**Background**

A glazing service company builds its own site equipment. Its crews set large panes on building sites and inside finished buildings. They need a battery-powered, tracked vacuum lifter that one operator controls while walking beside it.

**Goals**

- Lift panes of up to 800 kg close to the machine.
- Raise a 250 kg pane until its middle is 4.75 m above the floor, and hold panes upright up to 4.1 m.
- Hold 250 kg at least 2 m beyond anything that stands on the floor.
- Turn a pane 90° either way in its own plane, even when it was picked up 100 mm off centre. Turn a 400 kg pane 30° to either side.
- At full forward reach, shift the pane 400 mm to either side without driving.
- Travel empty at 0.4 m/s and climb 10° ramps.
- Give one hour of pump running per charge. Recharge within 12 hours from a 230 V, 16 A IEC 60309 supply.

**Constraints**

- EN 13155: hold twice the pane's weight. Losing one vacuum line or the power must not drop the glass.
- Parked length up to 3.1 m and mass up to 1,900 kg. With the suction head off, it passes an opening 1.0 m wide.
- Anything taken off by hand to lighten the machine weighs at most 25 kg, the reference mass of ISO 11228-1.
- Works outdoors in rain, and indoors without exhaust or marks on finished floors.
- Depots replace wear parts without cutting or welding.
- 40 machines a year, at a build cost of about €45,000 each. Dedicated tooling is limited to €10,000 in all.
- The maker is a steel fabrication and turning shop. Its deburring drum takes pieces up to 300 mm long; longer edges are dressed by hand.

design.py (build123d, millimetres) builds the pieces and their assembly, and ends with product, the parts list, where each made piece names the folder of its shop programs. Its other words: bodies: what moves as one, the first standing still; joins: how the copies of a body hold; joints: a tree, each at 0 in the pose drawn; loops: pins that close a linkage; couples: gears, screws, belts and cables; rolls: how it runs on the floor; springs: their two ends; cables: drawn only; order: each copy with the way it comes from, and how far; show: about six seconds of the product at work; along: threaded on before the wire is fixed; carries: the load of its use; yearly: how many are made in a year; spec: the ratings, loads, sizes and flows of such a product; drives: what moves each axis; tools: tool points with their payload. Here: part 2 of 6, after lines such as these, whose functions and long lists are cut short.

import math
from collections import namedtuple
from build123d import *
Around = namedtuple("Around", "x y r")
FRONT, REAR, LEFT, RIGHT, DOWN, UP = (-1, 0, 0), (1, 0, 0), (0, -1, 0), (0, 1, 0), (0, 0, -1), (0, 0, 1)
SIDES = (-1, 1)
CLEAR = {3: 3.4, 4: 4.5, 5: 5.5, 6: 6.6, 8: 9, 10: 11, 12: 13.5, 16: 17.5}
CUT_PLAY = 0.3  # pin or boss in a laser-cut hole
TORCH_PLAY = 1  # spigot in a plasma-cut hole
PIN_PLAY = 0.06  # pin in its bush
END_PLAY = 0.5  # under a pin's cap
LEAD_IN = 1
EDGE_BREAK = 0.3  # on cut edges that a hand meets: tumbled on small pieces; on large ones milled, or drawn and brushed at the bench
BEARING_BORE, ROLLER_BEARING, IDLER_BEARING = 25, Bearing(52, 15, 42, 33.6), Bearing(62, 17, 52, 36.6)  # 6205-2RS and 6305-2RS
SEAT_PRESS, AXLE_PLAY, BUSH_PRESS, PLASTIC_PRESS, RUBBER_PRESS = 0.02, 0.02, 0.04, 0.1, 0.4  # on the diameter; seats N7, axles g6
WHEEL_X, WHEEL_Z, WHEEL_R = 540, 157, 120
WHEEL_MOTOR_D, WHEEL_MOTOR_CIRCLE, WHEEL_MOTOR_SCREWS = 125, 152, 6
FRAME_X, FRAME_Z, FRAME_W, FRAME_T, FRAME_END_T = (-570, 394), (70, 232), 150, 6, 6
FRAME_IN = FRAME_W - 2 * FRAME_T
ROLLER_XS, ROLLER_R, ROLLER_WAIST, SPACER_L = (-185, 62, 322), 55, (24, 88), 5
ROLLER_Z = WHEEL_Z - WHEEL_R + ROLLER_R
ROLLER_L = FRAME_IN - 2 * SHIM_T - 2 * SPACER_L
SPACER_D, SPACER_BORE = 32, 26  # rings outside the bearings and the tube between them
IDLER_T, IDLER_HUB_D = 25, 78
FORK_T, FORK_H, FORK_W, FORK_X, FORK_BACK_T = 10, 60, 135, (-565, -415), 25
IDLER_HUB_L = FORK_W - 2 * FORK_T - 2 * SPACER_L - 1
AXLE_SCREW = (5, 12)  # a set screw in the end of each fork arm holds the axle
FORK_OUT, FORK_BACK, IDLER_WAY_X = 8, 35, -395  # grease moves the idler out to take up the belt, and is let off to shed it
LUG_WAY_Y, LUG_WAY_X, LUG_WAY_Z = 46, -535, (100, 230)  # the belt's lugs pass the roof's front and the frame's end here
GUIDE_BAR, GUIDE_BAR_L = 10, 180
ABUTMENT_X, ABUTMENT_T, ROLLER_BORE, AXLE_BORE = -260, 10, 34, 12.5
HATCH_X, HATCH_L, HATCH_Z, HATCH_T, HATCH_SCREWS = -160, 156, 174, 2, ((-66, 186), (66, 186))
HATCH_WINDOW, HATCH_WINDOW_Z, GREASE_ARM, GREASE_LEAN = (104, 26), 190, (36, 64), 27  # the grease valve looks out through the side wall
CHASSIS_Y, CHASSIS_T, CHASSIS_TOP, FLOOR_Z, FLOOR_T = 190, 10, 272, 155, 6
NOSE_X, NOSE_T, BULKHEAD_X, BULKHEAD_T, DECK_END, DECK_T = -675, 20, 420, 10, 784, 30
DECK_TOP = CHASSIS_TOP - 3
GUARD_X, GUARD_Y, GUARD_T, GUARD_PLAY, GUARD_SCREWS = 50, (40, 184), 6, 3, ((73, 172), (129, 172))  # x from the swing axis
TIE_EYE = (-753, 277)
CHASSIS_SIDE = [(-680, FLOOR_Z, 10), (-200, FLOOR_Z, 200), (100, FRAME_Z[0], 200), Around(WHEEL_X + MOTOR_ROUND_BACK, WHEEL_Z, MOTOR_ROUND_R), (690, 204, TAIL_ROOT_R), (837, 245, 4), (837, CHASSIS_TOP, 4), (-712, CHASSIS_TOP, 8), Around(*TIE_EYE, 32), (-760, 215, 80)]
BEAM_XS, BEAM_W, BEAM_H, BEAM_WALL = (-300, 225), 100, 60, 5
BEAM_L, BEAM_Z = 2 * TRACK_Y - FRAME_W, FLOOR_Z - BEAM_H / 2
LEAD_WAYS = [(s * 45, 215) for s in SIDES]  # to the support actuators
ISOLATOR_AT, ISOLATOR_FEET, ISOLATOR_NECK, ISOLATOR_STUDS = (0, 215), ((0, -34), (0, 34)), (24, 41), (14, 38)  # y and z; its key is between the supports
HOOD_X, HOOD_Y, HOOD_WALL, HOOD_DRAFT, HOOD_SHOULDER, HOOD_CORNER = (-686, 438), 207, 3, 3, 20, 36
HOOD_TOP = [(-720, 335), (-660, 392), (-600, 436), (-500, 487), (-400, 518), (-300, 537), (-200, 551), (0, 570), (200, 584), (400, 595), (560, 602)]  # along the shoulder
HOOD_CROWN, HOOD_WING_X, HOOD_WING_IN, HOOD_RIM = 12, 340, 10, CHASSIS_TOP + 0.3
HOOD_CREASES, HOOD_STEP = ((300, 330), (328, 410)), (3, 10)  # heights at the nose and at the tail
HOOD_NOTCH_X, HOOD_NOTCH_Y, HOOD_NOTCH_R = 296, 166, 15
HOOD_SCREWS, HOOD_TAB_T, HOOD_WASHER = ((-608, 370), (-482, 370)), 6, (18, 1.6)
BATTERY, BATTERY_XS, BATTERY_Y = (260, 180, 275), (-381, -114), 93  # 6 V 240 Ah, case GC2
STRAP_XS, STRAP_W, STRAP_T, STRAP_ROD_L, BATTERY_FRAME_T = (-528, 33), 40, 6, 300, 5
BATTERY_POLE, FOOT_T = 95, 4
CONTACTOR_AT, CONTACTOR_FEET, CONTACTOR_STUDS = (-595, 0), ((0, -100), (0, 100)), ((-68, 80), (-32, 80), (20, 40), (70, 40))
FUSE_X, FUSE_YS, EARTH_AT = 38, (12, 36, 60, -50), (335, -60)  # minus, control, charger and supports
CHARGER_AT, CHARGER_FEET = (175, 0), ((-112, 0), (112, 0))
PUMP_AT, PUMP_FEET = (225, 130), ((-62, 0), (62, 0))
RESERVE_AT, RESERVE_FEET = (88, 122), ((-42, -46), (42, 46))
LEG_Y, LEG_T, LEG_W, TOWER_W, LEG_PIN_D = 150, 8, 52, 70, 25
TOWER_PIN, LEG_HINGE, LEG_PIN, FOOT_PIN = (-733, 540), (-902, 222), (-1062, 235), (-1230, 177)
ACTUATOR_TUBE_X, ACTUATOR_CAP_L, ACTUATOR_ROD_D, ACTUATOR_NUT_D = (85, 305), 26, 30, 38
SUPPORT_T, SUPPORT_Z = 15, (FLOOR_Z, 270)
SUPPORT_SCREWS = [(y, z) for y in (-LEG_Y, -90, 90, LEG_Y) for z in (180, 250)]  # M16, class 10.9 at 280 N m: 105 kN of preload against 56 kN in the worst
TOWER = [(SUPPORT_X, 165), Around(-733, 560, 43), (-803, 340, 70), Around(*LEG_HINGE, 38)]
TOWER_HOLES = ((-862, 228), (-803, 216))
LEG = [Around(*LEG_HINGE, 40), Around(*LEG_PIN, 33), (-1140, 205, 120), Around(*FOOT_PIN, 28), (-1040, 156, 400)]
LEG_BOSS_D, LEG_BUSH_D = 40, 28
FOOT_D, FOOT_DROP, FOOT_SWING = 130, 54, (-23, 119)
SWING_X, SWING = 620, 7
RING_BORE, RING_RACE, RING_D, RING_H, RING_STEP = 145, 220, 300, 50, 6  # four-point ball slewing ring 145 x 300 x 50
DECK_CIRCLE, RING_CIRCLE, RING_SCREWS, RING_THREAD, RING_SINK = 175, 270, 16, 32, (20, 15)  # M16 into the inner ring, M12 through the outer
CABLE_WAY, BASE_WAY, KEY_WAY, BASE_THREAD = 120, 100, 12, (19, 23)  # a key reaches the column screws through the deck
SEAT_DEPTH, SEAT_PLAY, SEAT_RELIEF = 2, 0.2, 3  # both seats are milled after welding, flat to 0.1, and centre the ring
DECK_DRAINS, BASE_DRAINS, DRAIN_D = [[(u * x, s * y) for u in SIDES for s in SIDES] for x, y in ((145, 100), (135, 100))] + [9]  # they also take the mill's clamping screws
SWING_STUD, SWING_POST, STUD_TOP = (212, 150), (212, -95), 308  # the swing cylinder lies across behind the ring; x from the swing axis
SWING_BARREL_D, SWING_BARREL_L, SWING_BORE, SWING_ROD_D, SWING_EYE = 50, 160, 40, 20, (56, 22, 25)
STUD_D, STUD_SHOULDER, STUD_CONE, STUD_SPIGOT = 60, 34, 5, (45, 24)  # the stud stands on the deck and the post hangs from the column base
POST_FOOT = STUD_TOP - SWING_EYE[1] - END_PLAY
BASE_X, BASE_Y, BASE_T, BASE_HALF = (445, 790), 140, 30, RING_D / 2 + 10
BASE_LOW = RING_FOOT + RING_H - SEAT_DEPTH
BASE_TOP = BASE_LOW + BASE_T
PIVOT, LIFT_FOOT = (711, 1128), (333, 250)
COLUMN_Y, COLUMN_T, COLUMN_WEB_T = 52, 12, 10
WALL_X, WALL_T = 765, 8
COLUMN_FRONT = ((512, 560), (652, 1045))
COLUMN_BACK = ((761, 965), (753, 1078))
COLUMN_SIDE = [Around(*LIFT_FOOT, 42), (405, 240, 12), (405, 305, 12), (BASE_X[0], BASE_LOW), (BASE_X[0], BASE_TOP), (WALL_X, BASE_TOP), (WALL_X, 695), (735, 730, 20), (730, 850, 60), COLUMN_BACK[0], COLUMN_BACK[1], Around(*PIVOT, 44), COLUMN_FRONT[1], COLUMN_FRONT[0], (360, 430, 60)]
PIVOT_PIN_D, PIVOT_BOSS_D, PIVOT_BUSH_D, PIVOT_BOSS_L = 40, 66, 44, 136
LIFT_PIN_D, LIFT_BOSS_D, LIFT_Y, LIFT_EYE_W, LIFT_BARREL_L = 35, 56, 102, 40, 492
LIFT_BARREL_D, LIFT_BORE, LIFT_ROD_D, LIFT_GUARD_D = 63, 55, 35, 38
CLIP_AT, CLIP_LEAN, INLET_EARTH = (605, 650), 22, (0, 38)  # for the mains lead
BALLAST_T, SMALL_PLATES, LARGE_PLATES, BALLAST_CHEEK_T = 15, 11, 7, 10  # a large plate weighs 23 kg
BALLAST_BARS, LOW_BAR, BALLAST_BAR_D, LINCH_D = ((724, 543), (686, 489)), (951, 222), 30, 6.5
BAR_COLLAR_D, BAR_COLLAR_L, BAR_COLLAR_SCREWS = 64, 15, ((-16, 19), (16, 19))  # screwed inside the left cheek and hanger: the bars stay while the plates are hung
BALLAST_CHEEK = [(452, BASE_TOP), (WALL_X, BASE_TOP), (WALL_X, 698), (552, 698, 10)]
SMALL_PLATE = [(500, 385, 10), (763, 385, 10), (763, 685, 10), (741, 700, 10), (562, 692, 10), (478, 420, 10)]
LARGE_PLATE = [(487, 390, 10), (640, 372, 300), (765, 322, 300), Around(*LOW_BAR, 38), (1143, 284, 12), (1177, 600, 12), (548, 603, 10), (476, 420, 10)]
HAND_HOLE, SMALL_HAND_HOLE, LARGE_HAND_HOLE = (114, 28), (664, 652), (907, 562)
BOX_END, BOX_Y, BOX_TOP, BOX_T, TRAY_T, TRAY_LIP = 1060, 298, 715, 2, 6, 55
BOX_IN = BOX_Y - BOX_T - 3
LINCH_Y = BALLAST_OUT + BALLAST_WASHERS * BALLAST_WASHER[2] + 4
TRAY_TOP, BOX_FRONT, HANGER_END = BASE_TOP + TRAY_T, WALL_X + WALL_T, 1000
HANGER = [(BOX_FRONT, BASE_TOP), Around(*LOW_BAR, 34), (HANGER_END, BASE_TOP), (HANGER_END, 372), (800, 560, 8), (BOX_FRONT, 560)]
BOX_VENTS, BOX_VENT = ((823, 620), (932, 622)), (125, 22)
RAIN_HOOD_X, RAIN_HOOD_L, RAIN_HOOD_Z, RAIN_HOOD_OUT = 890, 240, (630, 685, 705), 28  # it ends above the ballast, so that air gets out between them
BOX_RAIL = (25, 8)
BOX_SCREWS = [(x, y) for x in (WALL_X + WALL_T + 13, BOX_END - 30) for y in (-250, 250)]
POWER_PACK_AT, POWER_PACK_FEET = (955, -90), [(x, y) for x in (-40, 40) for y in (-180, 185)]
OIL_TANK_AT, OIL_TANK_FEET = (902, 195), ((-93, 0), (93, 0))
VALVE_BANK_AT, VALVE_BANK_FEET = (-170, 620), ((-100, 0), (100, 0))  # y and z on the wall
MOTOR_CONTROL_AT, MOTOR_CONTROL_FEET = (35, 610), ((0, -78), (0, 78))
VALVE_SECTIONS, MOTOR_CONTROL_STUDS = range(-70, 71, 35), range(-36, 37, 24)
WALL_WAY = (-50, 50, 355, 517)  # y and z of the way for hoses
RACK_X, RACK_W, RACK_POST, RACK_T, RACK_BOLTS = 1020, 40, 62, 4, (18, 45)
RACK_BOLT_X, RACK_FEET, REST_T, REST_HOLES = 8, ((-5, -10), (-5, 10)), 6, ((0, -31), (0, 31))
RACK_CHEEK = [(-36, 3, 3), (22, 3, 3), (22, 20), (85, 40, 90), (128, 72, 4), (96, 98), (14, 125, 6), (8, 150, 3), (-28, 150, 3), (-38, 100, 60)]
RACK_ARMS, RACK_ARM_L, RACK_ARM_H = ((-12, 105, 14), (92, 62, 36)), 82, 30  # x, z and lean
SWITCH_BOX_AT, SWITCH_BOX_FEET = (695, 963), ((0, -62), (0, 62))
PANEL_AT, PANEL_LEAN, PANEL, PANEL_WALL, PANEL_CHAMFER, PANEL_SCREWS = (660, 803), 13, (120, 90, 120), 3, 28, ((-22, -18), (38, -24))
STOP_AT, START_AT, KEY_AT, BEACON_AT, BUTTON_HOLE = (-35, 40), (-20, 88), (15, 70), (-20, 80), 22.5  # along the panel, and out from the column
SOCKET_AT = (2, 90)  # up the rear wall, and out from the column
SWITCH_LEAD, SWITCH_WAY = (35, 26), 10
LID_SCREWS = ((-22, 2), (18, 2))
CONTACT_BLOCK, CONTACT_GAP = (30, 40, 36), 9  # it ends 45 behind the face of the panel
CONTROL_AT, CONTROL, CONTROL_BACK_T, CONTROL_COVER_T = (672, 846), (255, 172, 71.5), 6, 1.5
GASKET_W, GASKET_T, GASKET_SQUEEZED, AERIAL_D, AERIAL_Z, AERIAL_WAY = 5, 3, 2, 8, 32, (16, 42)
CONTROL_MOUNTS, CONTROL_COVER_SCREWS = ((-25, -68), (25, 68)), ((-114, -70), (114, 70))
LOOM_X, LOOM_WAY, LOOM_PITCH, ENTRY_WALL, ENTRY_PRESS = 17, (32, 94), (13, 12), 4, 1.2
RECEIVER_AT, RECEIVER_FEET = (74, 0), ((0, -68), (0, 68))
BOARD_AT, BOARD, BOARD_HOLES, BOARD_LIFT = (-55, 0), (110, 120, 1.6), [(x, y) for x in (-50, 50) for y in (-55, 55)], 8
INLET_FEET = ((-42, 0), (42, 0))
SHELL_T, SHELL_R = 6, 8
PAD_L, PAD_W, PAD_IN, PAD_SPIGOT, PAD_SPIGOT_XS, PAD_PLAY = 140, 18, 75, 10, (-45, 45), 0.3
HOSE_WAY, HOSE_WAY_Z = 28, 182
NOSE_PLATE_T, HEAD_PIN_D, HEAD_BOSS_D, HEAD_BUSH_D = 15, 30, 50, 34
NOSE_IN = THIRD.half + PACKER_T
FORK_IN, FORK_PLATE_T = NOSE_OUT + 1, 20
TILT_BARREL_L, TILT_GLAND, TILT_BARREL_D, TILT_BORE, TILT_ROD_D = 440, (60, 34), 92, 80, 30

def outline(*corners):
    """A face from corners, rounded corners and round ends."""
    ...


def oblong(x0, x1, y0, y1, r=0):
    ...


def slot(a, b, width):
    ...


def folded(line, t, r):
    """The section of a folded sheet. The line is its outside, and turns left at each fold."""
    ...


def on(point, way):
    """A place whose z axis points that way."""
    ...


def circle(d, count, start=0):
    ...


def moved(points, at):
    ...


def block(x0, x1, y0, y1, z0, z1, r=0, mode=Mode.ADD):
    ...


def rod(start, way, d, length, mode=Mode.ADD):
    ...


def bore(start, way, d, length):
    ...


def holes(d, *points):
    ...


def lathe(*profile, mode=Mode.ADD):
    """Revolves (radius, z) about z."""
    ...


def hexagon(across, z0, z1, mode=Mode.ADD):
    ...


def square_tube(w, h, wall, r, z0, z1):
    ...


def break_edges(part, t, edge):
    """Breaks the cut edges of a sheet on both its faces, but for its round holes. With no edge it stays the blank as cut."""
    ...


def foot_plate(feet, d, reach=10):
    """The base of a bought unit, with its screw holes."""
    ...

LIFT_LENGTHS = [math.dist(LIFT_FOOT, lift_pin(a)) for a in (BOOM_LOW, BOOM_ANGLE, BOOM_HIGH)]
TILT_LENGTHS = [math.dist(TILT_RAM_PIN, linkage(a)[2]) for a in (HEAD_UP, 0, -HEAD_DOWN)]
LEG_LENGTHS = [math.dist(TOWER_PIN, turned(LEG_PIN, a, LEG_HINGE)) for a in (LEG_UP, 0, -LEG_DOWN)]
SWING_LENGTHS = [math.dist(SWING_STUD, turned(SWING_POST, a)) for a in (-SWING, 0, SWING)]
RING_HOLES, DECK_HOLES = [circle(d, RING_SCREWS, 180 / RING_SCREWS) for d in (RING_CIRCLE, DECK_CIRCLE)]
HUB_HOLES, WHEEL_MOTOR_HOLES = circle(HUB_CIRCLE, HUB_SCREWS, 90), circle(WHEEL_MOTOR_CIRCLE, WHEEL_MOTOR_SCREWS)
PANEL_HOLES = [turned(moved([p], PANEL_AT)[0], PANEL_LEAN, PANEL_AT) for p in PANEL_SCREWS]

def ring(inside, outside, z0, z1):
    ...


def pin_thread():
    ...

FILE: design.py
def frame_half(hand, edge):
    """Half of a track frame; the seam lies in the middle of its roof."""
    (x0, x1), (z0, z1), half = FRAME_X, FRAME_Z, FRAME_W / 2
    with BuildPart() as part:
        extrude(Plane.YZ.offset(x0) * folded([(half, z0), (half, z1), (0, z1)], FRAME_T, 10), x1 - x0)
        extrude(Plane.XZ * outline((x0, z0), (-225, z0), (-235, z0 + 10), (x0, z0 + 10)), half, both=True, mode=Mode.SUBTRACT)
        block(x0 - 20, IDLER_WAY_X, -25, 25, z1 - 20, z1, 10, Mode.SUBTRACT)  # way for the idler
        block(x0 - 20, LUG_WAY_X, -LUG_WAY_Y, LUG_WAY_Y, z1 - 20, z1, 10, Mode.SUBTRACT)
        block(HATCH_X - 68, HATCH_X + 68, -36, 36, z1 - 20, z1, 10, Mode.SUBTRACT)  # hatch over the tensioner's nut
        with BuildSketch(Plane.XZ):
            with Locations((HATCH_X, HATCH_WINDOW_Z)):
                SlotOverall(*HATCH_WINDOW)
        extrude(amount=-half, mode=Mode.SUBTRACT)
        for x in ROLLER_XS:
            bore((x, 0, ROLLER_Z), RIGHT, CLEAR[12], half)
        for x, z in HATCH_SCREWS:
            bore((HATCH_X + x, 0, z), RIGHT, 8, half)
        if hand == LEFT:
            mirror(about=Plane.XZ, mode=Mode.REPLACE)
        break_edges(part, FRAME_T, edge)
    return part.part


def make_left_frame_half(edge=EDGE_BREAK):
    return frame_half(LEFT, edge)


def make_right_frame_half(edge=EDGE_BREAK):
    return frame_half(RIGHT, edge)


def make_frame_end():
    with BuildPart() as part:
        extrude(oblong(-FRAME_W / 2 - 4, FRAME_W / 2 + 4, FRAME_Z[0] - 2, FRAME_Z[1] + 4, 6), FRAME_END_T)
        block(-LUG_WAY_Y, LUG_WAY_Y, 0, LUG_WAY_Z[0], 0, FRAME_END_T, 10, Mode.SUBTRACT)
        block(-LUG_WAY_Y, LUG_WAY_Y, LUG_WAY_Z[1], 2 * WHEEL_Z, 0, FRAME_END_T, 4, Mode.SUBTRACT)
    return part.part


def make_hatch_cover():
    y, z = FRAME_W / 2 + HATCH_T, FRAME_Z[1] + HATCH_T
    with BuildPart() as part:
        extrude(Plane.YZ * folded([(48, z), (-y, z), (-y, HATCH_Z)], HATCH_T, 16), HATCH_L / 2, both=True)
        for x, z in HATCH_SCREWS:
            bore((x, -y, z), RIGHT, CLEAR[8], HATCH_T)
    return part.part


def make_frame_rib():
    """Braces the frame at a cross beam; the front one also takes the tensioner"""
    half, low, top = FRAME_IN / 2, FLOOR_Z - BEAM_H, FRAME_Z[1] - FRAME_T
    with BuildPart() as part:
        extrude(outline((-half, low), (half, low), (half, top - 12), (half - 12, top), (12 - half, top), (-half, top - 12)), ABUTMENT_T)
        holes(CLEAR[16], (0, WHEEL_Z))
    return part.part


def make_fork_guide():
    with BuildPart() as part:
        block(-GUIDE_BAR / 2, GUIDE_BAR / 2, -GUIDE_BAR / 2, GUIDE_BAR / 2, 0, GUIDE_BAR_L)
    return part.part


def make_fork_arm():
    with BuildPart() as part:
        extrude(outline((FORK_X[0], -FORK_H / 2, 6), (FORK_X[1], -FORK_H / 2), (FORK_X[1], FORK_H / 2), (FORK_X[0], FORK_H / 2, 6)), FORK_T)
        holes(BEARING_BORE + CUT_PLAY, (-WHEEL_X, 0))
        bore((FORK_X[0], 0, FORK_T / 2), REAR, AXLE_SCREW[0], -WHEEL_X - FORK_X[0])
    return part.part


def make_fork_back():
    with BuildPart() as part:
        extrude(oblong(-FORK_W / 2, FORK_W / 2, -FORK_H / 2, FORK_H / 2), FORK_BACK_T)
        holes(16, (0, 0))
    return part.part


TENSIONER_L = ABUTMENT_X - FORK_X[1] - FORK_BACK_T
TENSIONER_END, TENSIONER_PISTON = TENSIONER_L + 29, (56, 76)


def make_track_tensioner():
    """The cylinder with its twelve disc springs 80 x 41 x 5; its stud goes through the frame's rib, and the grease comes in through the stud."""
    front, (low, high) = FORK_BACK + 5, TENSIONER_PISTON
    with BuildPart() as part:
        lathe((0, front), (42, front), (42, front + 8), (40, front + 8), (40, TENSIONER_L - 8), (42, TENSIONER_L - 8), (42, TENSIONER_L), (8, TENSIONER_L), (8, TENSIONER_END), (0, TENSIONER_END))
        bore((0, 0, front), UP, 32.1, low - front)
        bore((0, 0, low - FORK_OUT), UP, 40.1, high - low + FORK_OUT + FORK_BACK)
        bore((0, 0, TENSIONER_END), DOWN, 8, 12)
    return part.part


def make_tensioner_ram():
    low, high = TENSIONER_PISTON
    with BuildPart() as part:
        lathe((0, -14), (8, -14), (8, 0), (16, 0), (16, low), (20, low), (20, high), (0, high))
    return part.part


def make_grease_valve():
    """Its arm ends in the nipple, and behind that in the hexagon that lets the grease off."""
    z, reach = GREASE_ARM
    with BuildPart() as part:
        rod((0, 0, 0), DOWN, 8, 9)
        hexagon(14, 0, z + 7)
        rod((0, 0, z), REAR, 12, reach - 10)
        extrude(Plane.YZ.offset(reach - 22) * Pos(0, z) * outline(*circle(19.6, 6)), 12)
        rod((reach - 10, 0, z), REAR, 6.5, 10)
    return part.part


def bearing_seats(bearing, half, relief):
    """Bores a seat in each end of a hub; the shoulder touches the outer ring only."""
    r, step = (bearing.d - SEAT_PRESS) / 2, bearing.shoulder / 2
    for s in SIDES:
        lathe(*[(x, s * (half - depth)) for x, depth in ((0, 0), (r + LEAD_IN, 0), (r, LEAD_IN), (r, bearing.w), (step, bearing.w), (step, relief), (0, relief))], mode=Mode.SUBTRACT)


def outer_ring(bearing):
    return ring(bearing.inner + 0.6, bearing.d, 0, bearing.w)


def inner_ring(bearing):
    return ring(BEARING_BORE, bearing.inner, 0, bearing.w)


def make_track_roller():
    half, (waist, groove) = ROLLER_L / 2, ROLLER_WAIST
    with BuildPart() as part:
        side = [(0, half), (ROLLER_R - 2, half), (ROLLER_R, half - 2), (ROLLER_R, groove / 2), (waist, groove / 2)]
        lathe(*side, *[(r, -z) for r, z in side[::-1]])
        holes(ROLLER_BORE, (0, 0))
        bearing_seats(ROLLER_BEARING, half, ROLLER_BEARING.w + 1)
    return part.part


def make_idler_hub():
    half, r = IDLER_HUB_L / 2, IDLER_HUB_D / 2
    with BuildPart() as part:
        lathe((0, -half), (r - LEAD_IN, -half), (r, LEAD_IN - half), (r, half - LEAD_IN), (r - LEAD_IN, half), (0, half))
        bearing_seats(IDLER_BEARING, half, half)
    return part.part


def make_idler_disc():
    with BuildPart() as part:
        rod((0, 0, 0), UP, 2 * WHEEL_R, IDLER_T)
        holes(IDLER_HUB_D + CUT_PLAY, (0, 0))
    return part.part


def axle(length):
    r, h = (BEARING_BORE - AXLE_PLAY) / 2, length / 2
    lathe((0, -h), (r - LEAD_IN, -h), (r, LEAD_IN - h), (r, h - LEAD_IN), (r - LEAD_IN, h), (0, h))


def make_roller_axle():
    """Shorter than the stack of rings on it, which the screw clamps between the frame's walls."""
    with BuildPart() as part:
        axle(ROLLER_L + 2 * SPACER_L - END_PLAY)
        holes(AXLE_BORE, (0, 0))
    return part.part


def make_idler_axle():
    with BuildPart() as part:
        axle(FORK_W)
    return part.part


def make_axle_spacer():
    return ring(BEARING_BORE + 0.5, SPACER_D, 0, SPACER_L)


def make_roller_distance_tube():
    return ring(SPACER_BORE, SPACER_D, 0, ROLLER_L - 2 * ROLLER_BEARING.w)


def make_idler_distance_tube():
    return ring(SPACER_BORE, SPACER_D, 0, IDLER_HUB_L - 2 * IDLER_BEARING.w)


# ======== Chassis


def make_chassis_side(edge=EDGE_BREAK):
    with BuildPart() as part:
        extrude(outline(*CHASSIS_SIDE), CHASSIS_T)
        holes(26, TIE_EYE)
        w, h = (BEAM_W + CUT_PLAY) / 2, (BEAM_H + CUT_PLAY) / 2
        block(BEAM_XS[1] - w, BEAM_XS[1] + w, BEAM_Z - h, BEAM_Z + h, 0, CHASSIS_T, 2 * BEAM_WALL, Mode.SUBTRACT)  # the rear beam passes through
        holes(WHEEL_MOTOR_D + CUT_PLAY, (WHEEL_X, WHEEL_Z))
        holes(CLEAR[10], *moved(WHEEL_MOTOR_HOLES, (WHEEL_X, WHEEL_Z)))
        break_edges(part, CHASSIS_T, edge)
    return part.part


FLOOR_UNITS = [(CONTACTOR_AT, CONTACTOR_FEET), (CHARGER_AT, CHARGER_FEET), *[((at[0], s * at[1]), feet) for at, feet in ((PUMP_AT, PUMP_FEET), (RESERVE_AT, RESERVE_FEET)) for s in SIDES]]
FLOOR_HOLES = [p for at, feet in FLOOR_UNITS for p in moved(feet, at)]


def make_chassis_floor():
    with BuildPart() as part:
        extrude(oblong(NOSE_X + NOSE_T, BULKHEAD_X, -CHASSIS_Y, CHASSIS_Y), FLOOR_T)
        holes(6, *FLOOR_HOLES, EARTH_AT, *[(x, 0) for x in STRAP_XS])
        holes(20, (-632, 150), (380, 0))  # drains
    return part.part


def make_chassis_front(edge=EDGE_BREAK):
    with BuildPart() as part:
        extrude(oblong(-CHASSIS_Y, CHASSIS_Y, FLOOR_Z, CHASSIS_TOP), NOSE_T)
        holes(16, *SUPPORT_SCREWS)
        holes(6, *moved(ISOLATOR_FEET, ISOLATOR_AT))
        holes(ISOLATOR_NECK[0] + 2, ISOLATOR_AT)
        holes(HOSE_WAY, *LEAD_WAYS)
        break_edges(part, NOSE_T, edge)
    return part.part


def make_chassis_bulkhead(edge=EDGE_BREAK):
    with BuildPart() as part:
        extrude(oblong(-CHASSIS_Y, CHASSIS_Y, FLOOR_Z, CHASSIS_TOP), BULKHEAD_T)
        block(-70, 70, 172, 235, 0, BULKHEAD_T, 20, Mode.SUBTRACT)  # lets a key at the motor screws
        break_edges(part, BULKHEAD_T, edge)
    return part.part


DECK_SEAT, BASE_SEAT = (RING_BORE - SEAT_PLAY, RING_RACE + 2 * SEAT_RELIEF), (RING_RACE - 2 * SEAT_RELIEF, RING_D + SEAT_PLAY)


def make_chassis_deck(edge=EDGE_BREAK):
    x0, x1, (x, y) = BULKHEAD_X + BULKHEAD_T - SWING_X, DECK_END - SWING_X, SWING_STUD
    with BuildPart() as part:
        extrude(outline((x0, -CHASSIS_Y), (x1, -CHASSIS_Y), (x1, y - 80, 30), (x + 44, y - 36, 20), (x + 44, CHASSIS_Y, 30), (x0, CHASSIS_Y)), DECK_T)
        break_edges(part, DECK_T, edge)
        add(ring(*DECK_SEAT, DECK_T - SEAT_DEPTH, DECK_T), mode=Mode.SUBTRACT)
        holes(CABLE_WAY, (0, 0))
        holes(STUD_SPIGOT[0] + TORCH_PLAY, SWING_STUD)
        holes(CLEAR[16], *DECK_HOLES)
        holes(KEY_WAY, *RING_HOLES)
        holes(DRAIN_D, *DECK_DRAINS)
        if edge:  # a hand meets these holes at the open tail
            chamfer([rim for wire in part.faces().sort_by(Axis.Z)[0].inner_wires() for rim in wire.edges()], edge)
        holes(10, *[(x, s * y) for x, y in GUARD_SCREWS for s in SIDES])
    return part.part


def make_ring_guard():
    """Closes the gap under the turning ring at the open tail."""
    with BuildPart() as part:
        extrude(oblong(GUARD_X, DECK_END - SWING_X, *GUARD_Y, 4), GUARD_T)
        holes(RING_D + 2 * GUARD_PLAY, (0, 0))
        holes(CLEAR[10], *GUARD_SCREWS)
    return part.part


def make_cross_beam():
    with BuildPart() as part:
        square_tube(BEAM_W, BEAM_H, BEAM_WALL, 10, -BEAM_L / 2, BEAM_L / 2)
    return part.part


# ======== Hood


def hood_side(z, steps):
    """Half the hood's width at that height, above so many creases."""
    return HOOD_Y - steps * HOOD_STEP[0] - (z - CHASSIS_TOP) * math.tan(math.radians(HOOD_DRAFT))


def hood_body(inset):
    """The hood as a solid, its skin moved in by inset; it runs on past the tail."""
    nose, tail = HOOD_X

    def plan(front, rear, steps):
        height = lambda x: front + (rear - front) * (x - nose) / (tail - nose)
        y = lambda x: hood_side(height(x), steps) - inset
        x0, x1 = nose + HOOD_Y - y(nose), tail + 70 - HOOD_Y + y(tail)
        plane = Plane((0, 0, height(0)), x_dir=(tail - nose, 0, rear - front), z_dir=(front - rear, 0, tail - nose))
        half = [(x0, y(x0), HOOD_CORNER - inset), (HOOD_WING_X, y(HOOD_WING_X), 80 - inset), (x1, y(x1) - HOOD_WING_IN * (x1 - HOOD_WING_X) / (tail - HOOD_WING_X), HOOD_CORNER - inset)]
        return plane * outline(*[(x / plane.x_dir.X, s * w, r) for s in SIDES for x, w, r in half[::-s]])

    def crown(point, way):
        x, z, wide = point.X + inset * way.Z, point.Z - inset * way.X, HOOD_Y + 20
        arc = Edge.make_three_point_arc((x, -wide, z - HOOD_CROWN / 2), (x, 0, z + HOOD_CROWN), (x, wide, z - HOOD_CROWN / 2))
        return Face(Wire([arc, *Wire.make_polygon([arc @ 1, (x, wide, 200), (x, -wide, 200), arc @ 0], close=False).edges()]))

    levels = [(HOOD_RIM - 4 * inset, HOOD_RIM - 4 * inset, 0), *[(a + HOOD_STEP[1] * up - inset / 6, b + HOOD_STEP[1] * up - inset / 6, k + up) for k, (a, b) in enumerate(HOOD_CREASES) for up in (0, 1)], (640, 640, 2)]
    spine = Edge.make_spline([(x, 0, z) for x, z in HOOD_TOP])
    with BuildPart() as part:
        loft([plan(*level) for level in levels], ruled=True)
        loft([crown(spine @ (k / 20), spine % (k / 20)) for k in range(21)], mode=Mode.INTERSECT)
        fillet(max(part.faces().filter_by(lambda f: f.normal_at().Z > 0.5), key=lambda f: f.area).edges(), HOOD_SHOULDER - inset)
    return part.part


def make_hood():
    outside, inside = hood_body(0), hood_body(HOOD_WALL)
    with BuildPart() as part:
        add(outside)
        add(inside, mode=Mode.SUBTRACT)
        split(bisect_by=Plane.YZ.offset(HOOD_X[1]), keep=Keep.BOTTOM)
        block(HOOD_NOTCH_X, HOOD_X[1] + 50, -HOOD_NOTCH_Y, HOOD_NOTCH_Y, 500, 700, HOOD_NOTCH_R, Mode.SUBTRACT)  # way for the lift cylinders
        for x, z in HOOD_SCREWS:
            bore((x, -HOOD_Y, z), RIGHT, 8, 2 * HOOD_Y)
    return part.part


def make_hood_rest():
    """The tail of the hood lies on it"""
    return make_fork_guide()


def make_hood_tab():
    (x0, z), (x1, _) = HOOD_SCREWS
    rise = z - CHASSIS_TOP
    with BuildPart() as part:
        extrude(outline((x0 - 20, -rise), (x1 + 20, -rise), (x1 + 20, 14, 8), (x0 - 20, 14, 8)), HOOD_TAB_T)
        holes(6, (x0, 0), (x1, 0))
    return part.part


# ======== Supply and vacuum units under the hood


def make_battery():
    l, w, h = BATTERY
    with BuildPart() as part:
        block(-l / 2, l / 2, -w / 2, w / 2, 0, h, 8)
        for s in SIDES:
            rod((s * BATTERY_POLE, 0, h), UP, 18, 14)  # terminal
        for x in (-45, 0, 45):
            rod((x, 0, h), UP, 26, 8)  # filler cap
    return part.part


def make_battery_frame():
    l, w = BATTERY[0] / 2 + CUT_PLAY, BATTERY[1] / 2 + CUT_PLAY
    with BuildPart() as part:
        block(BATTERY_XS[0] - l - 8, BATTERY_XS[1] + l + 8, -BATTERY_Y - w - 5, BATTERY_Y + w + 5, 0, BATTERY_FRAME_T, 12)
        for x, y in [(x, s * BATTERY_Y) for x in BATTERY_XS for s in SIDES]:
            block(x - l, x + l, y - w, y + w, 0, BATTERY_FRAME_T, 8, Mode.SUBTRACT)
    return part.part


def make_battery_strap(edge=EDGE_BREAK):
    with BuildPart() as part:
        extrude(oblong(STRAP_XS[0] - 14, STRAP_XS[1] + 14, -STRAP_W / 2, STRAP_W / 2, 5), STRAP_T)
        holes(CLEAR[6], *[(x, 0) for x in STRAP_XS])
        break_edges(part, STRAP_T, edge)
    return part.part


def make_contactor_and_fuse():
    with BuildPart() as part:
        foot_plate(CONTACTOR_FEET, 6, 20)
        block(-28, 28, -85, -15, 0, 80, 6)  # contactor
        block(-20, 20, 5, 85, 0, 40, 4)  # fuse holder
        block(15, 55, 0, 72, 0, 40, 4)  # fuses of control and charger
        block(15, 55, -70, -30, 0, 40, 4)  # fuse of the supports, on the switched side
        for y in FUSE_YS:
            rod((FUSE_X, y, 40), UP, 5, 10)
        for y, z in CONTACTOR_STUDS:
            rod((0, y, z), UP, 8, 14)
    return part.part


def make_battery_isolator():
    """Screwed on behind the chassis front; its neck reaches through both plates."""
    with BuildPart() as part:
        foot_plate(ISOLATOR_FEET, 6)
        block(-24, 24, -24, 24, 0, 26, 6)
        rod((0, 0, 0), DOWN, *ISOLATOR_NECK)
        bore((0, 0, -ISOLATOR_NECK[1]), UP, 12, 20)
        for s in SIDES:
            rod((s * ISOLATOR_STUDS[0], 0, 14), RIGHT, 8, ISOLATOR_STUDS[1])
    return part.part


def make_isolator_key():
    with BuildPart() as part:
        rod((0, 0, -20), UP, 12, 20)
        rod((0, 0, 0), UP, 20, 8)
        block(-4, 4, -24, 24, 6, 26, 3)
    return part.part


def make_charger():
    with BuildPart() as part:
        foot_plate(CHARGER_FEET, 6)
        block(-100, 100, -32, 32, 0, 180, 6)
        for x in range(-80, 81, 20):  # cooling fins
            block(x - 2, x + 2, -42, 42, 10, 170)
    return part.part


def make_vacuum_pump():
    with BuildPart() as part:
        foot_plate(PUMP_FEET, 6)
        block(-50, 50, -30, 30, 0, 30, 5)
        rod((-50, 0, 60), REAR, 76, 100)  # motor
        block(-50, 10, -40, 40, 60, 135, 12)  # diaphragm head
        rod((-20, 0, 135), UP, 16, 16)  # port with its non-return valve
    return part.part


def make_vacuum_tank():
    with BuildPart() as part:
        foot_plate(RESERVE_FEET, 6, 8)
        lathe((0, 0), (50, 0), (50, 290, 35), (0, 290))
        block(-22, 22, -14, 14, 285, 315, 3)  # ports
    return part.part


# ======== Front supports


def make_support_back(edge=EDGE_BREAK):
    half = LEG_Y + TOWER_W / 2
    with BuildPart() as part:
        extrude(oblong(-half, half, *SUPPORT_Z, 4), SUPPORT_T)
        holes(CLEAR[16], *SUPPORT_SCREWS)
        holes(ISOLATOR_NECK[0] + 2, ISOLATOR_AT)
        holes(HOSE_WAY, *LEAD_WAYS)
        break_edges(part, SUPPORT_T, edge)
    return part.part


def make_support_tower():
    with BuildPart() as part:
        extrude(outline(*TOWER), LEG_T)
        holes(LEG_PIN_D, TOWER_PIN, LEG_HINGE)
        holes(9, *TOWER_HOLES)
        extrude(slot((-748, 280), (-748, 322), 48), LEG_T, mode=Mode.SUBTRACT)  # clears the tie-down hook
    return part.part


def make_leg_plate(edge=EDGE_BREAK):
    with BuildPart() as part:
        extrude(outline(*LEG), LEG_T)
        holes(LEG_BOSS_D + CUT_PLAY, LEG_HINGE, FOOT_PIN)
        holes(LEG_PIN_D, LEG_PIN)
        break_edges(part, LEG_T, edge)
    return part.part


def make_foot_lug():
    with BuildPart() as part:
        extrude(outline((-32, -FOOT_DROP), (32, -FOOT_DROP), Around(0, 0, 25)), LEG_T)
        holes(LEG_PIN_D, (0, 0))
    return part.part


def make_foot_disc():
    with BuildPart() as part:
        rod((0, 0, 0), UP, FOOT_D, LEG_T)
    return part.part


def eye(d, width, pin_d):
    rod((0, -width / 2, 0), RIGHT, d, width)
    bore((0, -width / 2, 0), RIGHT, pin_d, width)


def actuator_section(x, more=0):
    return Plane.YZ.offset(x) * oblong(-23 - more, 23 + more, -24 - more, 24 + more, 8 + more)


def make_support_actuator_drive():
    with BuildPart() as part:
        extrude(Plane.XZ * outline((0, -18), (30, -28, 6), (85, -28), (85, 28), (228, 28), (228, 88, 10), (30, 88, 20), (18, 18), (0, 18)), 25, both=True)  # gearbox and motor
        block(216, 228, -25, 25, -6, 28)  # the motor's clip on the tube
        extrude(actuator_section(216), 12, mode=Mode.SUBTRACT)
        eye(42, TOWER_W - 2 * LEG_T - 2, LEG_PIN_D)
    return part.part


def make_support_actuator_tube():
    start, end = ACTUATOR_TUBE_X
    with BuildPart() as part:
        extrude(actuator_section(start), end - start - ACTUATOR_CAP_L)
        bore((start, 0, 0), REAR, ACTUATOR_NUT_D + 0.1, LEG_LENGTHS[2] - LEG_LENGTHS[0] + 21)
        bore((start, 0, 0), REAR, ACTUATOR_ROD_D + 0.1, end - start)
    return part.part


def make_support_actuator_cap():
    start = ACTUATOR_TUBE_X[1] - ACTUATOR_CAP_L
    with BuildPart() as part:
        extrude(actuator_section(start, 1), ACTUATOR_CAP_L)
        bore((start, 0, 0), REAR, ACTUATOR_ROD_D + 0.1, ACTUATOR_CAP_L)
    return part.part


def make_support_actuator_rod():
    reach = LEG_LENGTHS[0] - ACTUATOR_TUBE_X[0] - 0.5
    with BuildPart() as part:
        rod((0, 0, 0), FRONT, ACTUATOR_ROD_D, reach)
        rod((-reach, 0, 0), REAR, ACTUATOR_NUT_D, 20)  # screw nut
        eye(44, LEG_W - 2 * LEG_T - 2, LEG_PIN_D)
    return part.part


# ======== Column


def race(play):
    r, middle = RING_RACE / 2 + play, RING_H / 2
    return [(r, middle - 6), (r + 6, middle), (r, middle + 6)]


def make_slewing_ring_inner():
    top = RING_H - RING_STEP
    with BuildPart() as part:
        lathe((RING_BORE / 2, 0), (RING_RACE / 2, 0), *race(0), (RING_RACE / 2, top), (RING_BORE / 2, top))
        for x, y in DECK_HOLES:
            bore((x, y, 0), UP, 16, RING_THREAD)
    return part.part


def make_slewing_ring_outer():
    r = RING_RACE / 2 + 0.1
    with BuildPart() as part:
        lathe((RING_D / 2, RING_H), (RING_D / 2, RING_STEP), (r, RING_STEP), *race(0.1), (r, RING_H))
        holes(CLEAR[12], *RING_HOLES)
        for x, y in RING_HOLES:
            bore((x, y, RING_STEP), UP, *RING_SINK)
        rod((RING_D / 2 - 1, 0, RING_H / 2), REAR, 7, 12)  # grease nipple
    return part.part

def swing_pin(reach):
    """Its tip is at z = 0, where the cap keeps the eye's ball on the shoulder with a little play; its spigot is welded into the plate so far from there."""
    r, seat, (spigot, depth) = (SWING_EYE[2] - PIN_PLAY) / 2, -SWING_EYE[1] - END_PLAY, STUD_SPIGOT
    cone = seat - STUD_CONE
    with BuildPart() as part:
        lathe((0, 0), (r - LEAD_IN, 0), (r, -LEAD_IN), (r, seat), (STUD_SHOULDER / 2, seat), (STUD_D / 2, cone), (STUD_D / 2, -reach), (spigot / 2, -reach), (spigot / 2, LEAD_IN - reach - depth), (spigot / 2 - LEAD_IN, -reach - depth), (0, -reach - depth))
        pin_thread()
    return part.part


def make_swing_stud():
    return swing_pin(STUD_TOP - DECK_TOP)


def make_swing_post():
    return swing_pin(BASE_LOW - POST_FOOT)


def make_column_base(edge=EDGE_BREAK):
    x0, x1 = BASE_X[0] - SWING_X, BASE_X[1] - SWING_X
    with BuildPart() as part:
        extrude(outline((x0, -BASE_HALF, 6), (x1, -BASE_HALF, 20), Around(*SWING_POST, 45), (x1, SWING_POST[1] + 50, 15), (x1, BASE_HALF, 6), (x0, BASE_HALF, 6)), BASE_T)
        break_edges(part, BASE_T, edge)
        add(ring(*BASE_SEAT, 0, SEAT_DEPTH), mode=Mode.SUBTRACT)
        holes(BASE_WAY, (0, 0))
        holes(STUD_SPIGOT[0] + TORCH_PLAY, SWING_POST)
        holes(DRAIN_D, *BASE_DRAINS)
        for x, y in RING_HOLES:  # blind, so that the welds on top run over sound plate
            bore((x, y, SEAT_DEPTH), UP, 12, BASE_THREAD[0])
            bore((x, y, SEAT_DEPTH), UP, 10.2, BASE_THREAD[1])
    return part.part


def column_side():
    extrude(outline(*COLUMN_SIDE), COLUMN_T)
    holes(PIVOT_BOSS_D + CUT_PLAY, PIVOT)
    holes(LIFT_BOSS_D + CUT_PLAY, LIFT_FOOT)
    holes(BALLAST_BAR_D + CUT_PLAY, *BALLAST_BARS)


def make_left_column_side(edge=EDGE_BREAK):
    with BuildPart() as part:
        column_side()
        holes(6, *moved(SWITCH_BOX_FEET, SWITCH_BOX_AT), *PANEL_HOLES, CLIP_AT)
        holes(HOSE_WAY, PANEL_AT)  # leads of the panel
        break_edges(part, COLUMN_T, edge)
    return part.part


def loom_way():
    return oblong(-LOOM_WAY[0] / 2, LOOM_WAY[0] / 2, -LOOM_WAY[1] / 2, LOOM_WAY[1] / 2, 6)


def make_right_column_side(edge=EDGE_BREAK):
    with BuildPart() as part:
        column_side()
        holes(6, *[(CONTROL_AT[0] - x, CONTROL_AT[1] + z) for x, z in CONTROL_MOUNTS])
        extrude(Pos(CONTROL_AT[0] - LOOM_X, CONTROL_AT[1]) * loom_way(), COLUMN_T, mode=Mode.SUBTRACT)
        break_edges(part, COLUMN_T, edge)
    return part.part


def make_column_front(edge=EDGE_BREAK):
    with BuildPart() as part:
        extrude(oblong(0, math.dist(*COLUMN_FRONT), -COLUMN_Y, COLUMN_Y), COLUMN_WEB_T)
        break_edges(part, COLUMN_WEB_T, edge)
    return part.part


def make_column_back():
    half = math.dist(*COLUMN_BACK) / 2
    with BuildPart() as part:
        extrude(oblong(-COLUMN_Y, COLUMN_Y, -half, half), COLUMN_WEB_T)
        holes(6, *INLET_FEET, INLET_EARTH)
        holes(HOSE_WAY, (0, 0))  # mains lead
    return part.part


def bar_seats(*bars):
    holes(BALLAST_BAR_D + CUT_PLAY, *bars)
    with Locations(*[(x, z, BALLAST_CHEEK_T) for bar in bars for x, z in moved(BAR_COLLAR_SCREWS, bar)]):
        CounterSinkHole(CLEAR[6] / 2, 1.12 * 6, counter_sink_angle=90)


def make_ballast_cheek(edge=EDGE_BREAK):
    with BuildPart() as part:
        extrude(outline(*BALLAST_CHEEK), BALLAST_CHEEK_T)
        bar_seats(*BALLAST_BARS)
        break_edges(part, BALLAST_CHEEK_T, edge)
    return part.part


def make_ballast_bar():
    half = LINCH_Y + 14
    with BuildPart() as part:
        rod((0, 0, -half), UP, BALLAST_BAR_D, 2 * half)
        chamfer(part.edges().filter_by(GeomType.CIRCLE), 2)
        for s in SIDES:
            bore((0, -20, s * LINCH_Y), RIGHT, LINCH_D, 40)
    return part.part


def make_bar_collar():
    """Its slit and its clamping screw are left out"""
    with BuildPart() as part:
        add(ring(BALLAST_BAR_D, BAR_COLLAR_D, 0, BAR_COLLAR_L))
        holes(6, *BAR_COLLAR_SCREWS)
    return part.part


def make_ballast_hanger(edge=EDGE_BREAK):
    """Carries the low bar, and with it two thirds of the large plates"""
    with BuildPart() as part:
        extrude(outline(*HANGER), BALLAST_CHEEK_T)
        bar_seats(LOW_BAR)
        break_edges(part, BALLAST_CHEEK_T, edge)
    return part.part


def make_linch_pin():
    with BuildPart() as part:
        rod((0, -24, 0), RIGHT, LINCH_D - 0.2, 48)
        rod((0, BALLAST_BAR_D / 2, 0), RIGHT, 7.8, 12.5)
        catch = [(LINCH_D / 2 - 0.5, -22), (LINCH_D / 2 + 0.7, -16.5), (LINCH_D / 2 + 0.7, -14.7)]
        extrude(outline(*catch, *[(-x, y) for x, y in catch[::-1]]), 1.2, both=True)
        with Locations((0, 40, 0)):
            Torus(14, 1.8)
    return part.part


def ballast_plate(corners, hand_hole):
    extrude(outline(*corners), BALLAST_T)
    reach = (HAND_HOLE[0] - HAND_HOLE[1]) / 2
    extrude(slot(*moved([(-reach, 0), (reach, 0)], hand_hole), HAND_HOLE[1]), BALLAST_T, mode=Mode.SUBTRACT)
    holes(BALLAST_BAR_D + 1, *BALLAST_BARS)


def make_small_ballast_plate(edge=EDGE_BREAK):
    with BuildPart() as part:
        ballast_plate(SMALL_PLATE, SMALL_HAND_HOLE)
        break_edges(part, BALLAST_T, edge)
    return part.part


def make_large_ballast_plate(edge=EDGE_BREAK):
    with BuildPart() as part:
        ballast_plate(LARGE_PLATE, LARGE_HAND_HOLE)
        holes(BALLAST_BAR_D + 1, LOW_BAR)
        break_edges(part, BALLAST_T, edge)
    return part.part


# ======== Swing, lift and tilt cylinders: x runs from the base pin toward the rod


def barrel(outside, inside, rod_d, length, lengths, eye_d, eye_w, pin_d):
    """The bore ends where the piston stands at the ends of the stroke."""
    rod((0, 0, 0), REAR, min(eye_w, 44), 34)
    rod((32, 0, 0), REAR, outside, length - 32)
    eye(eye_d, eye_w, pin_d)
    bore((44, 0, 0), REAR, inside + 0.1, lengths[2] - lengths[0] + 36)
    bore((44, 0, 0), REAR, rod_d + 0.1, length)


def piston_rod(inside, rod_d, lengths, eye_d, eye_w, pin_d):
    reach = lengths[0] - 44.5
    rod((0, 0, 0), FRONT, rod_d, reach)
    rod((-reach, 0, 0), REAR, inside, 35)
    eye(eye_d, eye_w, pin_d)


def make_swing_barrel():
    with BuildPart() as part:
        barrel(SWING_BARREL_D, SWING_BORE, SWING_ROD_D, SWING_BARREL_L, SWING_LENGTHS, *SWING_EYE)
        block(90, 150, -55, -22, -15, 15, 3)  # holding valves and the encoder's socket
    return part.part


def make_swing_rod():
    with BuildPart() as part:
        piston_rod(SWING_BORE, SWING_ROD_D, SWING_LENGTHS, *SWING_EYE)
    return part.part


def make_lift_barrel():
    with BuildPart() as part:
        barrel(LIFT_BARREL_D, LIFT_BORE, LIFT_ROD_D, LIFT_BARREL_L, LIFT_LENGTHS, 56, LIFT_EYE_W, LIFT_PIN_D)
        block(385, 440, -15, 15, -58, -28, 3)  # counterbalance valve
        rod((60, 0, -38), REAR, 10, 330)  # feed pipe
        block(48, 68, -9, 9, -44, -28, 2)
    return part.part


def make_lift_rod():
    with BuildPart() as part:
        piston_rod(LIFT_BORE, LIFT_ROD_D, LIFT_LENGTHS, 54, LIFT_EYE_W, LIFT_PIN_D)
        rod((0, 0, -26), DOWN, 8, 16)  # grease nipple
    return part.part


def make_lift_rod_guard():
    with BuildPart() as part:
        rod((-28, 0, 0), FRONT, LIFT_GUARD_D, 240)
        bore((-28, 0, 0), FRONT, LIFT_ROD_D - PLASTIC_PRESS, 240)
    return part.part


def make_tilt_barrel():
    with BuildPart() as part:
        barrel(TILT_BARREL_D, TILT_BORE, TILT_ROD_D, TILT_BARREL_L - TILT_GLAND[1], TILT_LENGTHS, 50, 2 * NOSE_IN - 2, HEAD_PIN_D)
        rod((TILT_BARREL_L, 0, 0), FRONT, *TILT_GLAND)
        bore((TILT_BARREL_L, 0, 0), FRONT, TILT_ROD_D + 0.1, TILT_GLAND[1])
    return part.part


def make_tilt_rod():
    with BuildPart() as part:
        piston_rod(TILT_BORE, TILT_ROD_D, TILT_LENGTHS, 50, 2 * FORK_IN - 2, HEAD_PIN_D)
    return part.part


# ======== Rear box


def make_box_wall(edge=EDGE_BREAK):
    with BuildPart() as part:
        extrude(oblong(-BOX_IN, BOX_IN, BASE_TOP, BOX_TOP - BOX_T, 4), WALL_T)
        block(*WALL_WAY, 0, WALL_T, 10, Mode.SUBTRACT)
        holes(6, *moved(VALVE_BANK_FEET, VALVE_BANK_AT), *moved(MOTOR_CONTROL_FEET, MOTOR_CONTROL_AT))
        break_edges(part, WALL_T, edge)
    return part.part


def make_box_tray(edge=EDGE_BREAK):
    top = BOX_TOP - BOX_T
    with BuildPart() as part:
        extrude(Plane.XZ * folded([(WALL_X + WALL_T, BASE_TOP), (BOX_END, BASE_TOP), (BOX_END, top), (BOX_END - TRAY_LIP, top)], TRAY_T, 8), BOX_IN, both=True)
        for x, y in moved(POWER_PACK_FEET, POWER_PACK_AT) + moved(OIL_TANK_FEET, OIL_TANK_AT):
            bore((x, y, BASE_TOP), UP, 6, TRAY_T)
        for x, y in BOX_SCREWS[2:] + moved(RACK_FEET, (RACK_X, 0)):
            bore((x, y, top), DOWN, 6, TRAY_T)
        for s in SIDES:  # the ballast hangers pass here
            block(BOX_FRONT - 10, HANGER_END + CUT_PLAY, s * (BOX_IN - BALLAST_CHEEK_T), s * (BOX_IN + 10), BASE_TOP, TRAY_TOP, mode=Mode.SUBTRACT)
        break_edges(part, TRAY_T, edge)
    return part.part


def make_box_rail():
    with BuildPart() as part:
        block(0, BOX_RAIL[0], -BOX_IN, BOX_IN, 0, BOX_RAIL[1])
        holes(6, *[(x - WALL_X - WALL_T, y) for x, y in BOX_SCREWS[:2]])
    return part.part


def make_box_cover(edge=EDGE_BREAK):
    x0 = WALL_X + 1
    with BuildPart() as part:
        extrude(Plane.YZ.offset(x0) * folded([(BOX_Y, BASE_TOP), (BOX_Y, BOX_TOP), (-BOX_Y, BOX_TOP), (-BOX_Y, BASE_TOP)], BOX_T, 2.5), BOX_END - x0)
        with BuildSketch(Plane.XZ):
            with Locations(*BOX_VENTS):
                SlotOverall(*BOX_VENT, rotation=45)
        extrude(amount=BOX_Y, both=True, mode=Mode.SUBTRACT)
        holes(CLEAR[6], *BOX_SCREWS, *moved(RACK_FEET, (RACK_X, 0)))
        break_edges(part, BOX_T, edge)
    return part.part


def make_rain_hood(edge=EDGE_BREAK):
    """Keeps rain off the vents on one side of the rear box; it is open below"""
    low, bend, top = RAIN_HOOD_Z
    with BuildPart() as part:
        extrude(Plane.YZ.offset(-RAIN_HOOD_L / 2) * folded([(BOX_Y, top), (BOX_Y, bend), (BOX_Y + RAIN_HOOD_OUT, low)], BOX_T, 8), RAIN_HOOD_L)
        break_edges(part, BOX_T, edge)
    return part.part


def make_power_pack():
    with BuildPart() as part:
        foot_plate(POWER_PACK_FEET, 6, 8)
        block(-45, 45, -140, 40, 0, 30)
        rod((0, -170, 85), RIGHT, 140, 215)  # motor
        rod((0, 45, 85), RIGHT, 110, 15)  # flange
        block(-42, 42, 60, 175, 45, 125, 8)  # two gear pumps and the unloading valve
        block(-30, 30, -150, -80, 150, 172, 4)  # terminal box
    return part.part


def make_oil_tank():
    with BuildPart() as part:
        foot_plate(OIL_TANK_FEET, 6, 8)
        block(-82, 82, -85, 85, 0, 300, 12)
        rod((48, 0, 300), UP, 50, 30)  # filler and breather
        rod((-40, 0, 300), UP, 76, 42)  # return filter
    return part.part


def make_valve_bank():
    with BuildPart() as part:
        foot_plate(VALVE_BANK_FEET, 6)
        block(-88, 88, -30, 30, 0, 70, 3)
        for x in VALVE_SECTIONS:  # two tracks, swing, lift and the feed to the boom
            rod((x, -70, 35), RIGHT, 30, 140)
    return part.part


def make_motor_controller():
    with BuildPart() as part:
        foot_plate(MOTOR_CONTROL_FEET, 6)
        block(-55, 55, -68, 68, 0, 55, 8)
        for x in MOTOR_CONTROL_STUDS:
            rod((x, -45, 55), UP, 10, 10)
    return part.part


def make_rack_post():
    with BuildPart() as part:
        block(-RACK_W / 2, RACK_W / 2, -RACK_W / 2, RACK_W / 2, 0, RACK_POST)
        for z in RACK_BOLTS:
            bore((RACK_BOLT_X, -RACK_W / 2, z), RIGHT, 8, RACK_W)
        holes(CLEAR[6], *RACK_FEET)
    return part.part


def make_rack_cheek():
    with BuildPart() as part:
        extrude(outline(*RACK_CHEEK), RACK_T)
        holes(CLEAR[8], *[(RACK_BOLT_X, z) for z in RACK_BOLTS])
    return part.part


def make_rack_arm():
    with BuildPart() as part:
        square_tube(RACK_ARM_H, RACK_W, 2, 4, 0, RACK_ARM_L)
    return part.part


def make_rack_rest():
    with BuildPart() as part:
        block(-26, 26, -40, 40, 0, REST_T, 6)
        holes(6, *REST_HOLES)
    return part.part


# ======== Controls


def make_switch_box():
    with BuildPart() as part:
        foot_plate(SWITCH_BOX_FEET, 6, 8)
        block(-34, 34, -54, 54, 0, 44, 7)
        for y in (-28, 28):  # one switch for each support
            rod((2, y, 44), UP, 16, 6)
            rod((2, y, 50), UP, 6, 14)
        rod((18, -54, 26), LEFT, 18, 14)  # cable gland
    return part.part


def make_panel_housing():
    """Its rim sinks a third into the gasket as the screws draw the lid down on the standoffs."""
    w, h, depth = PANEL
    with BuildPart() as part:
        square_tube(w, h, PANEL_WALL, 6, GASKET_SQUEEZED, depth)
        split(bisect_by=Plane((-w / 2, 0, depth - PANEL_CHAMFER), z_dir=(1, 0, -1)))
        for x, z in (STOP_AT, START_AT, KEY_AT):
            bore((x, h / 2, z), LEFT, BUTTON_HOLE, PANEL_WALL)
        bore((BEACON_AT[0], -h / 2, BEACON_AT[1]), RIGHT, BUTTON_HOLE, PANEL_WALL)
        bore((w / 2, *SOCKET_AT), FRONT, BUTTON_HOLE, PANEL_WALL)
        bore((SWITCH_LEAD[0], h / 2, SWITCH_LEAD[1]), LEFT, SWITCH_WAY, PANEL_WALL)
    return part.part


def make_panel_lid():
    """Folded over the housing's cut corner, and welded to it all round."""
    (w, h, _), t = PANEL, PANEL_WALL
    x, run = PANEL_CHAMFER - w / 2 - t * math.tan(math.pi / 8) - 0.4, PANEL_CHAMFER - 1
    with BuildPart() as part:
        extrude(Plane.XZ * folded([(w / 2 - 1, t), (x, t), (x - run, t - run)], t, t), h / 2 - 1, both=True)
        holes(CLEAR[6], *PANEL_SCREWS)
        holes(4, *LID_SCREWS)
    return part.part


def gasket(w, h, r):
    with BuildPart() as part:
        block(-w / 2, w / 2, -h / 2, h / 2, 0, GASKET_T, r)
        block(GASKET_W - w / 2, w / 2 - GASKET_W, GASKET_W - h / 2, h / 2 - GASKET_W, 0, GASKET_T, max(r - GASKET_W, 0), Mode.SUBTRACT)
    return part.part


def make_panel_gasket():
    return gasket(PANEL[0] + 2, PANEL[1] + 2, 7)


def panel_fitting(*head):
    """A fitting for a 22 mm panel hole, with its head above z = 0."""
    with BuildPart() as part:
        lathe((0, -18), (11, -18), (11, 0), *head)
    return part.part


def make_emergency_stop_button():
    return panel_fitting((15, 0), (15, 8), (10, 8), (10, 20), (20, 22), (20, 30), (12, 35), (0, 35))


def make_start_button():
    return panel_fitting((15, 0), (15, 10), (11, 14), (0, 14))


def make_key_switch():
    return panel_fitting((14, 0), (14, 6), (8, 8), (8, 18), (0, 18))


def make_beacon():
    return panel_fitting((32, 0), (32, 8), (26, 18), (0, 22))


def make_tether_socket():
    """Takes the hand set's cable where radio is barred."""
    return panel_fitting((14, 0), (14, 4), (12, 5), (12, 10), (0, 10))


def make_contact_block():
    """Clips onto the stem of a 22 mm fitting, behind its nut"""
    w, h, depth = CONTACT_BLOCK
    with BuildPart() as part:
        block(-w / 2, w / 2, -h / 2, h / 2, -CONTACT_GAP - depth, -CONTACT_GAP, 2)
        bore((0, 0, -CONTACT_GAP), DOWN, 22, 18 - CONTACT_GAP)
    return part.part


def make_control_back():
    w, h, _ = CONTROL
    with BuildPart() as part:
        block(-w / 2 - 2, w / 2 + 2, -h / 2 - 2, h / 2 + 2, 0, CONTROL_BACK_T, 3)
        holes(CLEAR[6], *CONTROL_MOUNTS)
        holes(6, *CONTROL_COVER_SCREWS)
        holes(4, *moved(RECEIVER_FEET, RECEIVER_AT))
        holes(3, *moved(BOARD_HOLES, BOARD_AT))
        extrude(Pos(LOOM_X, 0) * loom_way(), CONTROL_BACK_T, mode=Mode.SUBTRACT)
    return part.part


def make_control_gasket():
    return gasket(CONTROL[0] + 4, CONTROL[1] + 4, 3)


def aerial_way(wider=0):
    return Plane.XZ.offset(-CONTROL[1] / 2) * oblong(RECEIVER_AT[0] - AERIAL_WAY[0] / 2 - wider, RECEIVER_AT[0] + AERIAL_WAY[0] / 2 + wider, -10, AERIAL_WAY[1] + wider, 6)


def make_aerial_grommet():
    """Sits on the aerial; the cover's slot slides into its groove."""
    with BuildPart() as part:
        extrude(aerial_way(), CONTROL_COVER_T, dir=LEFT)
        extrude(aerial_way(3), 2, dir=RIGHT)
        extrude(Pos(0, -CONTROL_COVER_T) * aerial_way(3), 2, dir=LEFT)
        split(bisect_by=Plane.XY.offset(GASKET_T))
        bore((RECEIVER_AT[0], 0, AERIAL_Z), RIGHT, AERIAL_D - RUBBER_PRESS, CONTROL[1])
    return part.part


def make_control_cover(edge=EDGE_BREAK):
    """Its rim sinks a third into the gasket; the slits at its corners are closed with seam sealer"""
    (w, h, depth), t, r, rim = CONTROL, CONTROL_COVER_T, 1.5, GASKET_SQUEEZED
    with BuildPart() as part:
        extrude(Plane.XZ * folded([(w / 2, rim), (w / 2, depth), (-w / 2, depth), (-w / 2, rim)], t, r), h / 2 - t - r - 0.5, both=True)
        extrude(Plane.YZ * folded([(h / 2, rim), (h / 2, depth), (-h / 2, depth), (-h / 2, rim)], t, r), w / 2 - t - r - 0.5, both=True)
        holes(CLEAR[6], *CONTROL_COVER_SCREWS)
        extrude(aerial_way(), t, dir=LEFT, mode=Mode.SUBTRACT)
        break_edges(part, CONTROL_COVER_T, edge)
    return part.part


def make_radio_controller():
    with BuildPart() as part:
        foot_plate(RECEIVER_FEET, 4, 8)
        block(-34, 38, -58, 58, 0, 50, 6)
        rod((0, 58, AERIAL_Z), RIGHT, AERIAL_D, 82)  # aerial
    return part.part


def make_vacuum_board():
    w, h, t = BOARD
    with BuildPart() as part:
        block(-w / 2, w / 2, -h / 2, h / 2, 0, t, 2)
        holes(3.2, *BOARD_HOLES)
    return part.part


def make_mains_inlet():
    """IEC 60309, 230 V 16 A, angled."""
    with BuildPart() as part:
        foot_plate(INLET_FEET, 6, 8)
        extrude(Plane.YZ * outline((-32, 0), (32, 0), (32, 38, 6), (-8, 80, 6), (-32, 30)), 34, both=True)
        rod((0, 32, 19), RIGHT, 24, 12)  # gland of the upper entry
        rod((0, 44, 19), RIGHT, 18, 9)
    return part.part


def make_mains_inlet_collar():
    with BuildPart() as part:
        lathe((0, 0), (22, 0), (22, 36), (19, 36), (19, 8), (0, 8))
    return part.part


# ======== Boom


def roof(section):
    """Half the width of a section's flat top."""
    return section.half - SHELL_R - SHELL_T


def on_chamfer(section, x, side=1):
    """The middle of a lower chamfer's outer face; z points outward."""
    return on((x, side * (section.half - section.chamfer / 2), section.bottom + section.chamfer / 2), tuple(Vector(0, side, -1).normalized()))


def pad_seats(section, side=1):
    """Where the rear pads of a stage lie on one half of it: on the roof, high and low on the wall, and on the chamfer."""
    x, inset, bend = section.rear - PAD_IN, PAD_W / 2, SHELL_R + SHELL_T
    heights = (section.top - bend - inset, section.bottom + section.chamfer + math.ceil(bend * math.tan(math.pi / 8)) + inset)
    return [Pos(x, side * (roof(section) - inset), section.top), *[on((x, side * section.half, z), (0, side, 0)) for z in heights], on_chamfer(section, x, side)]
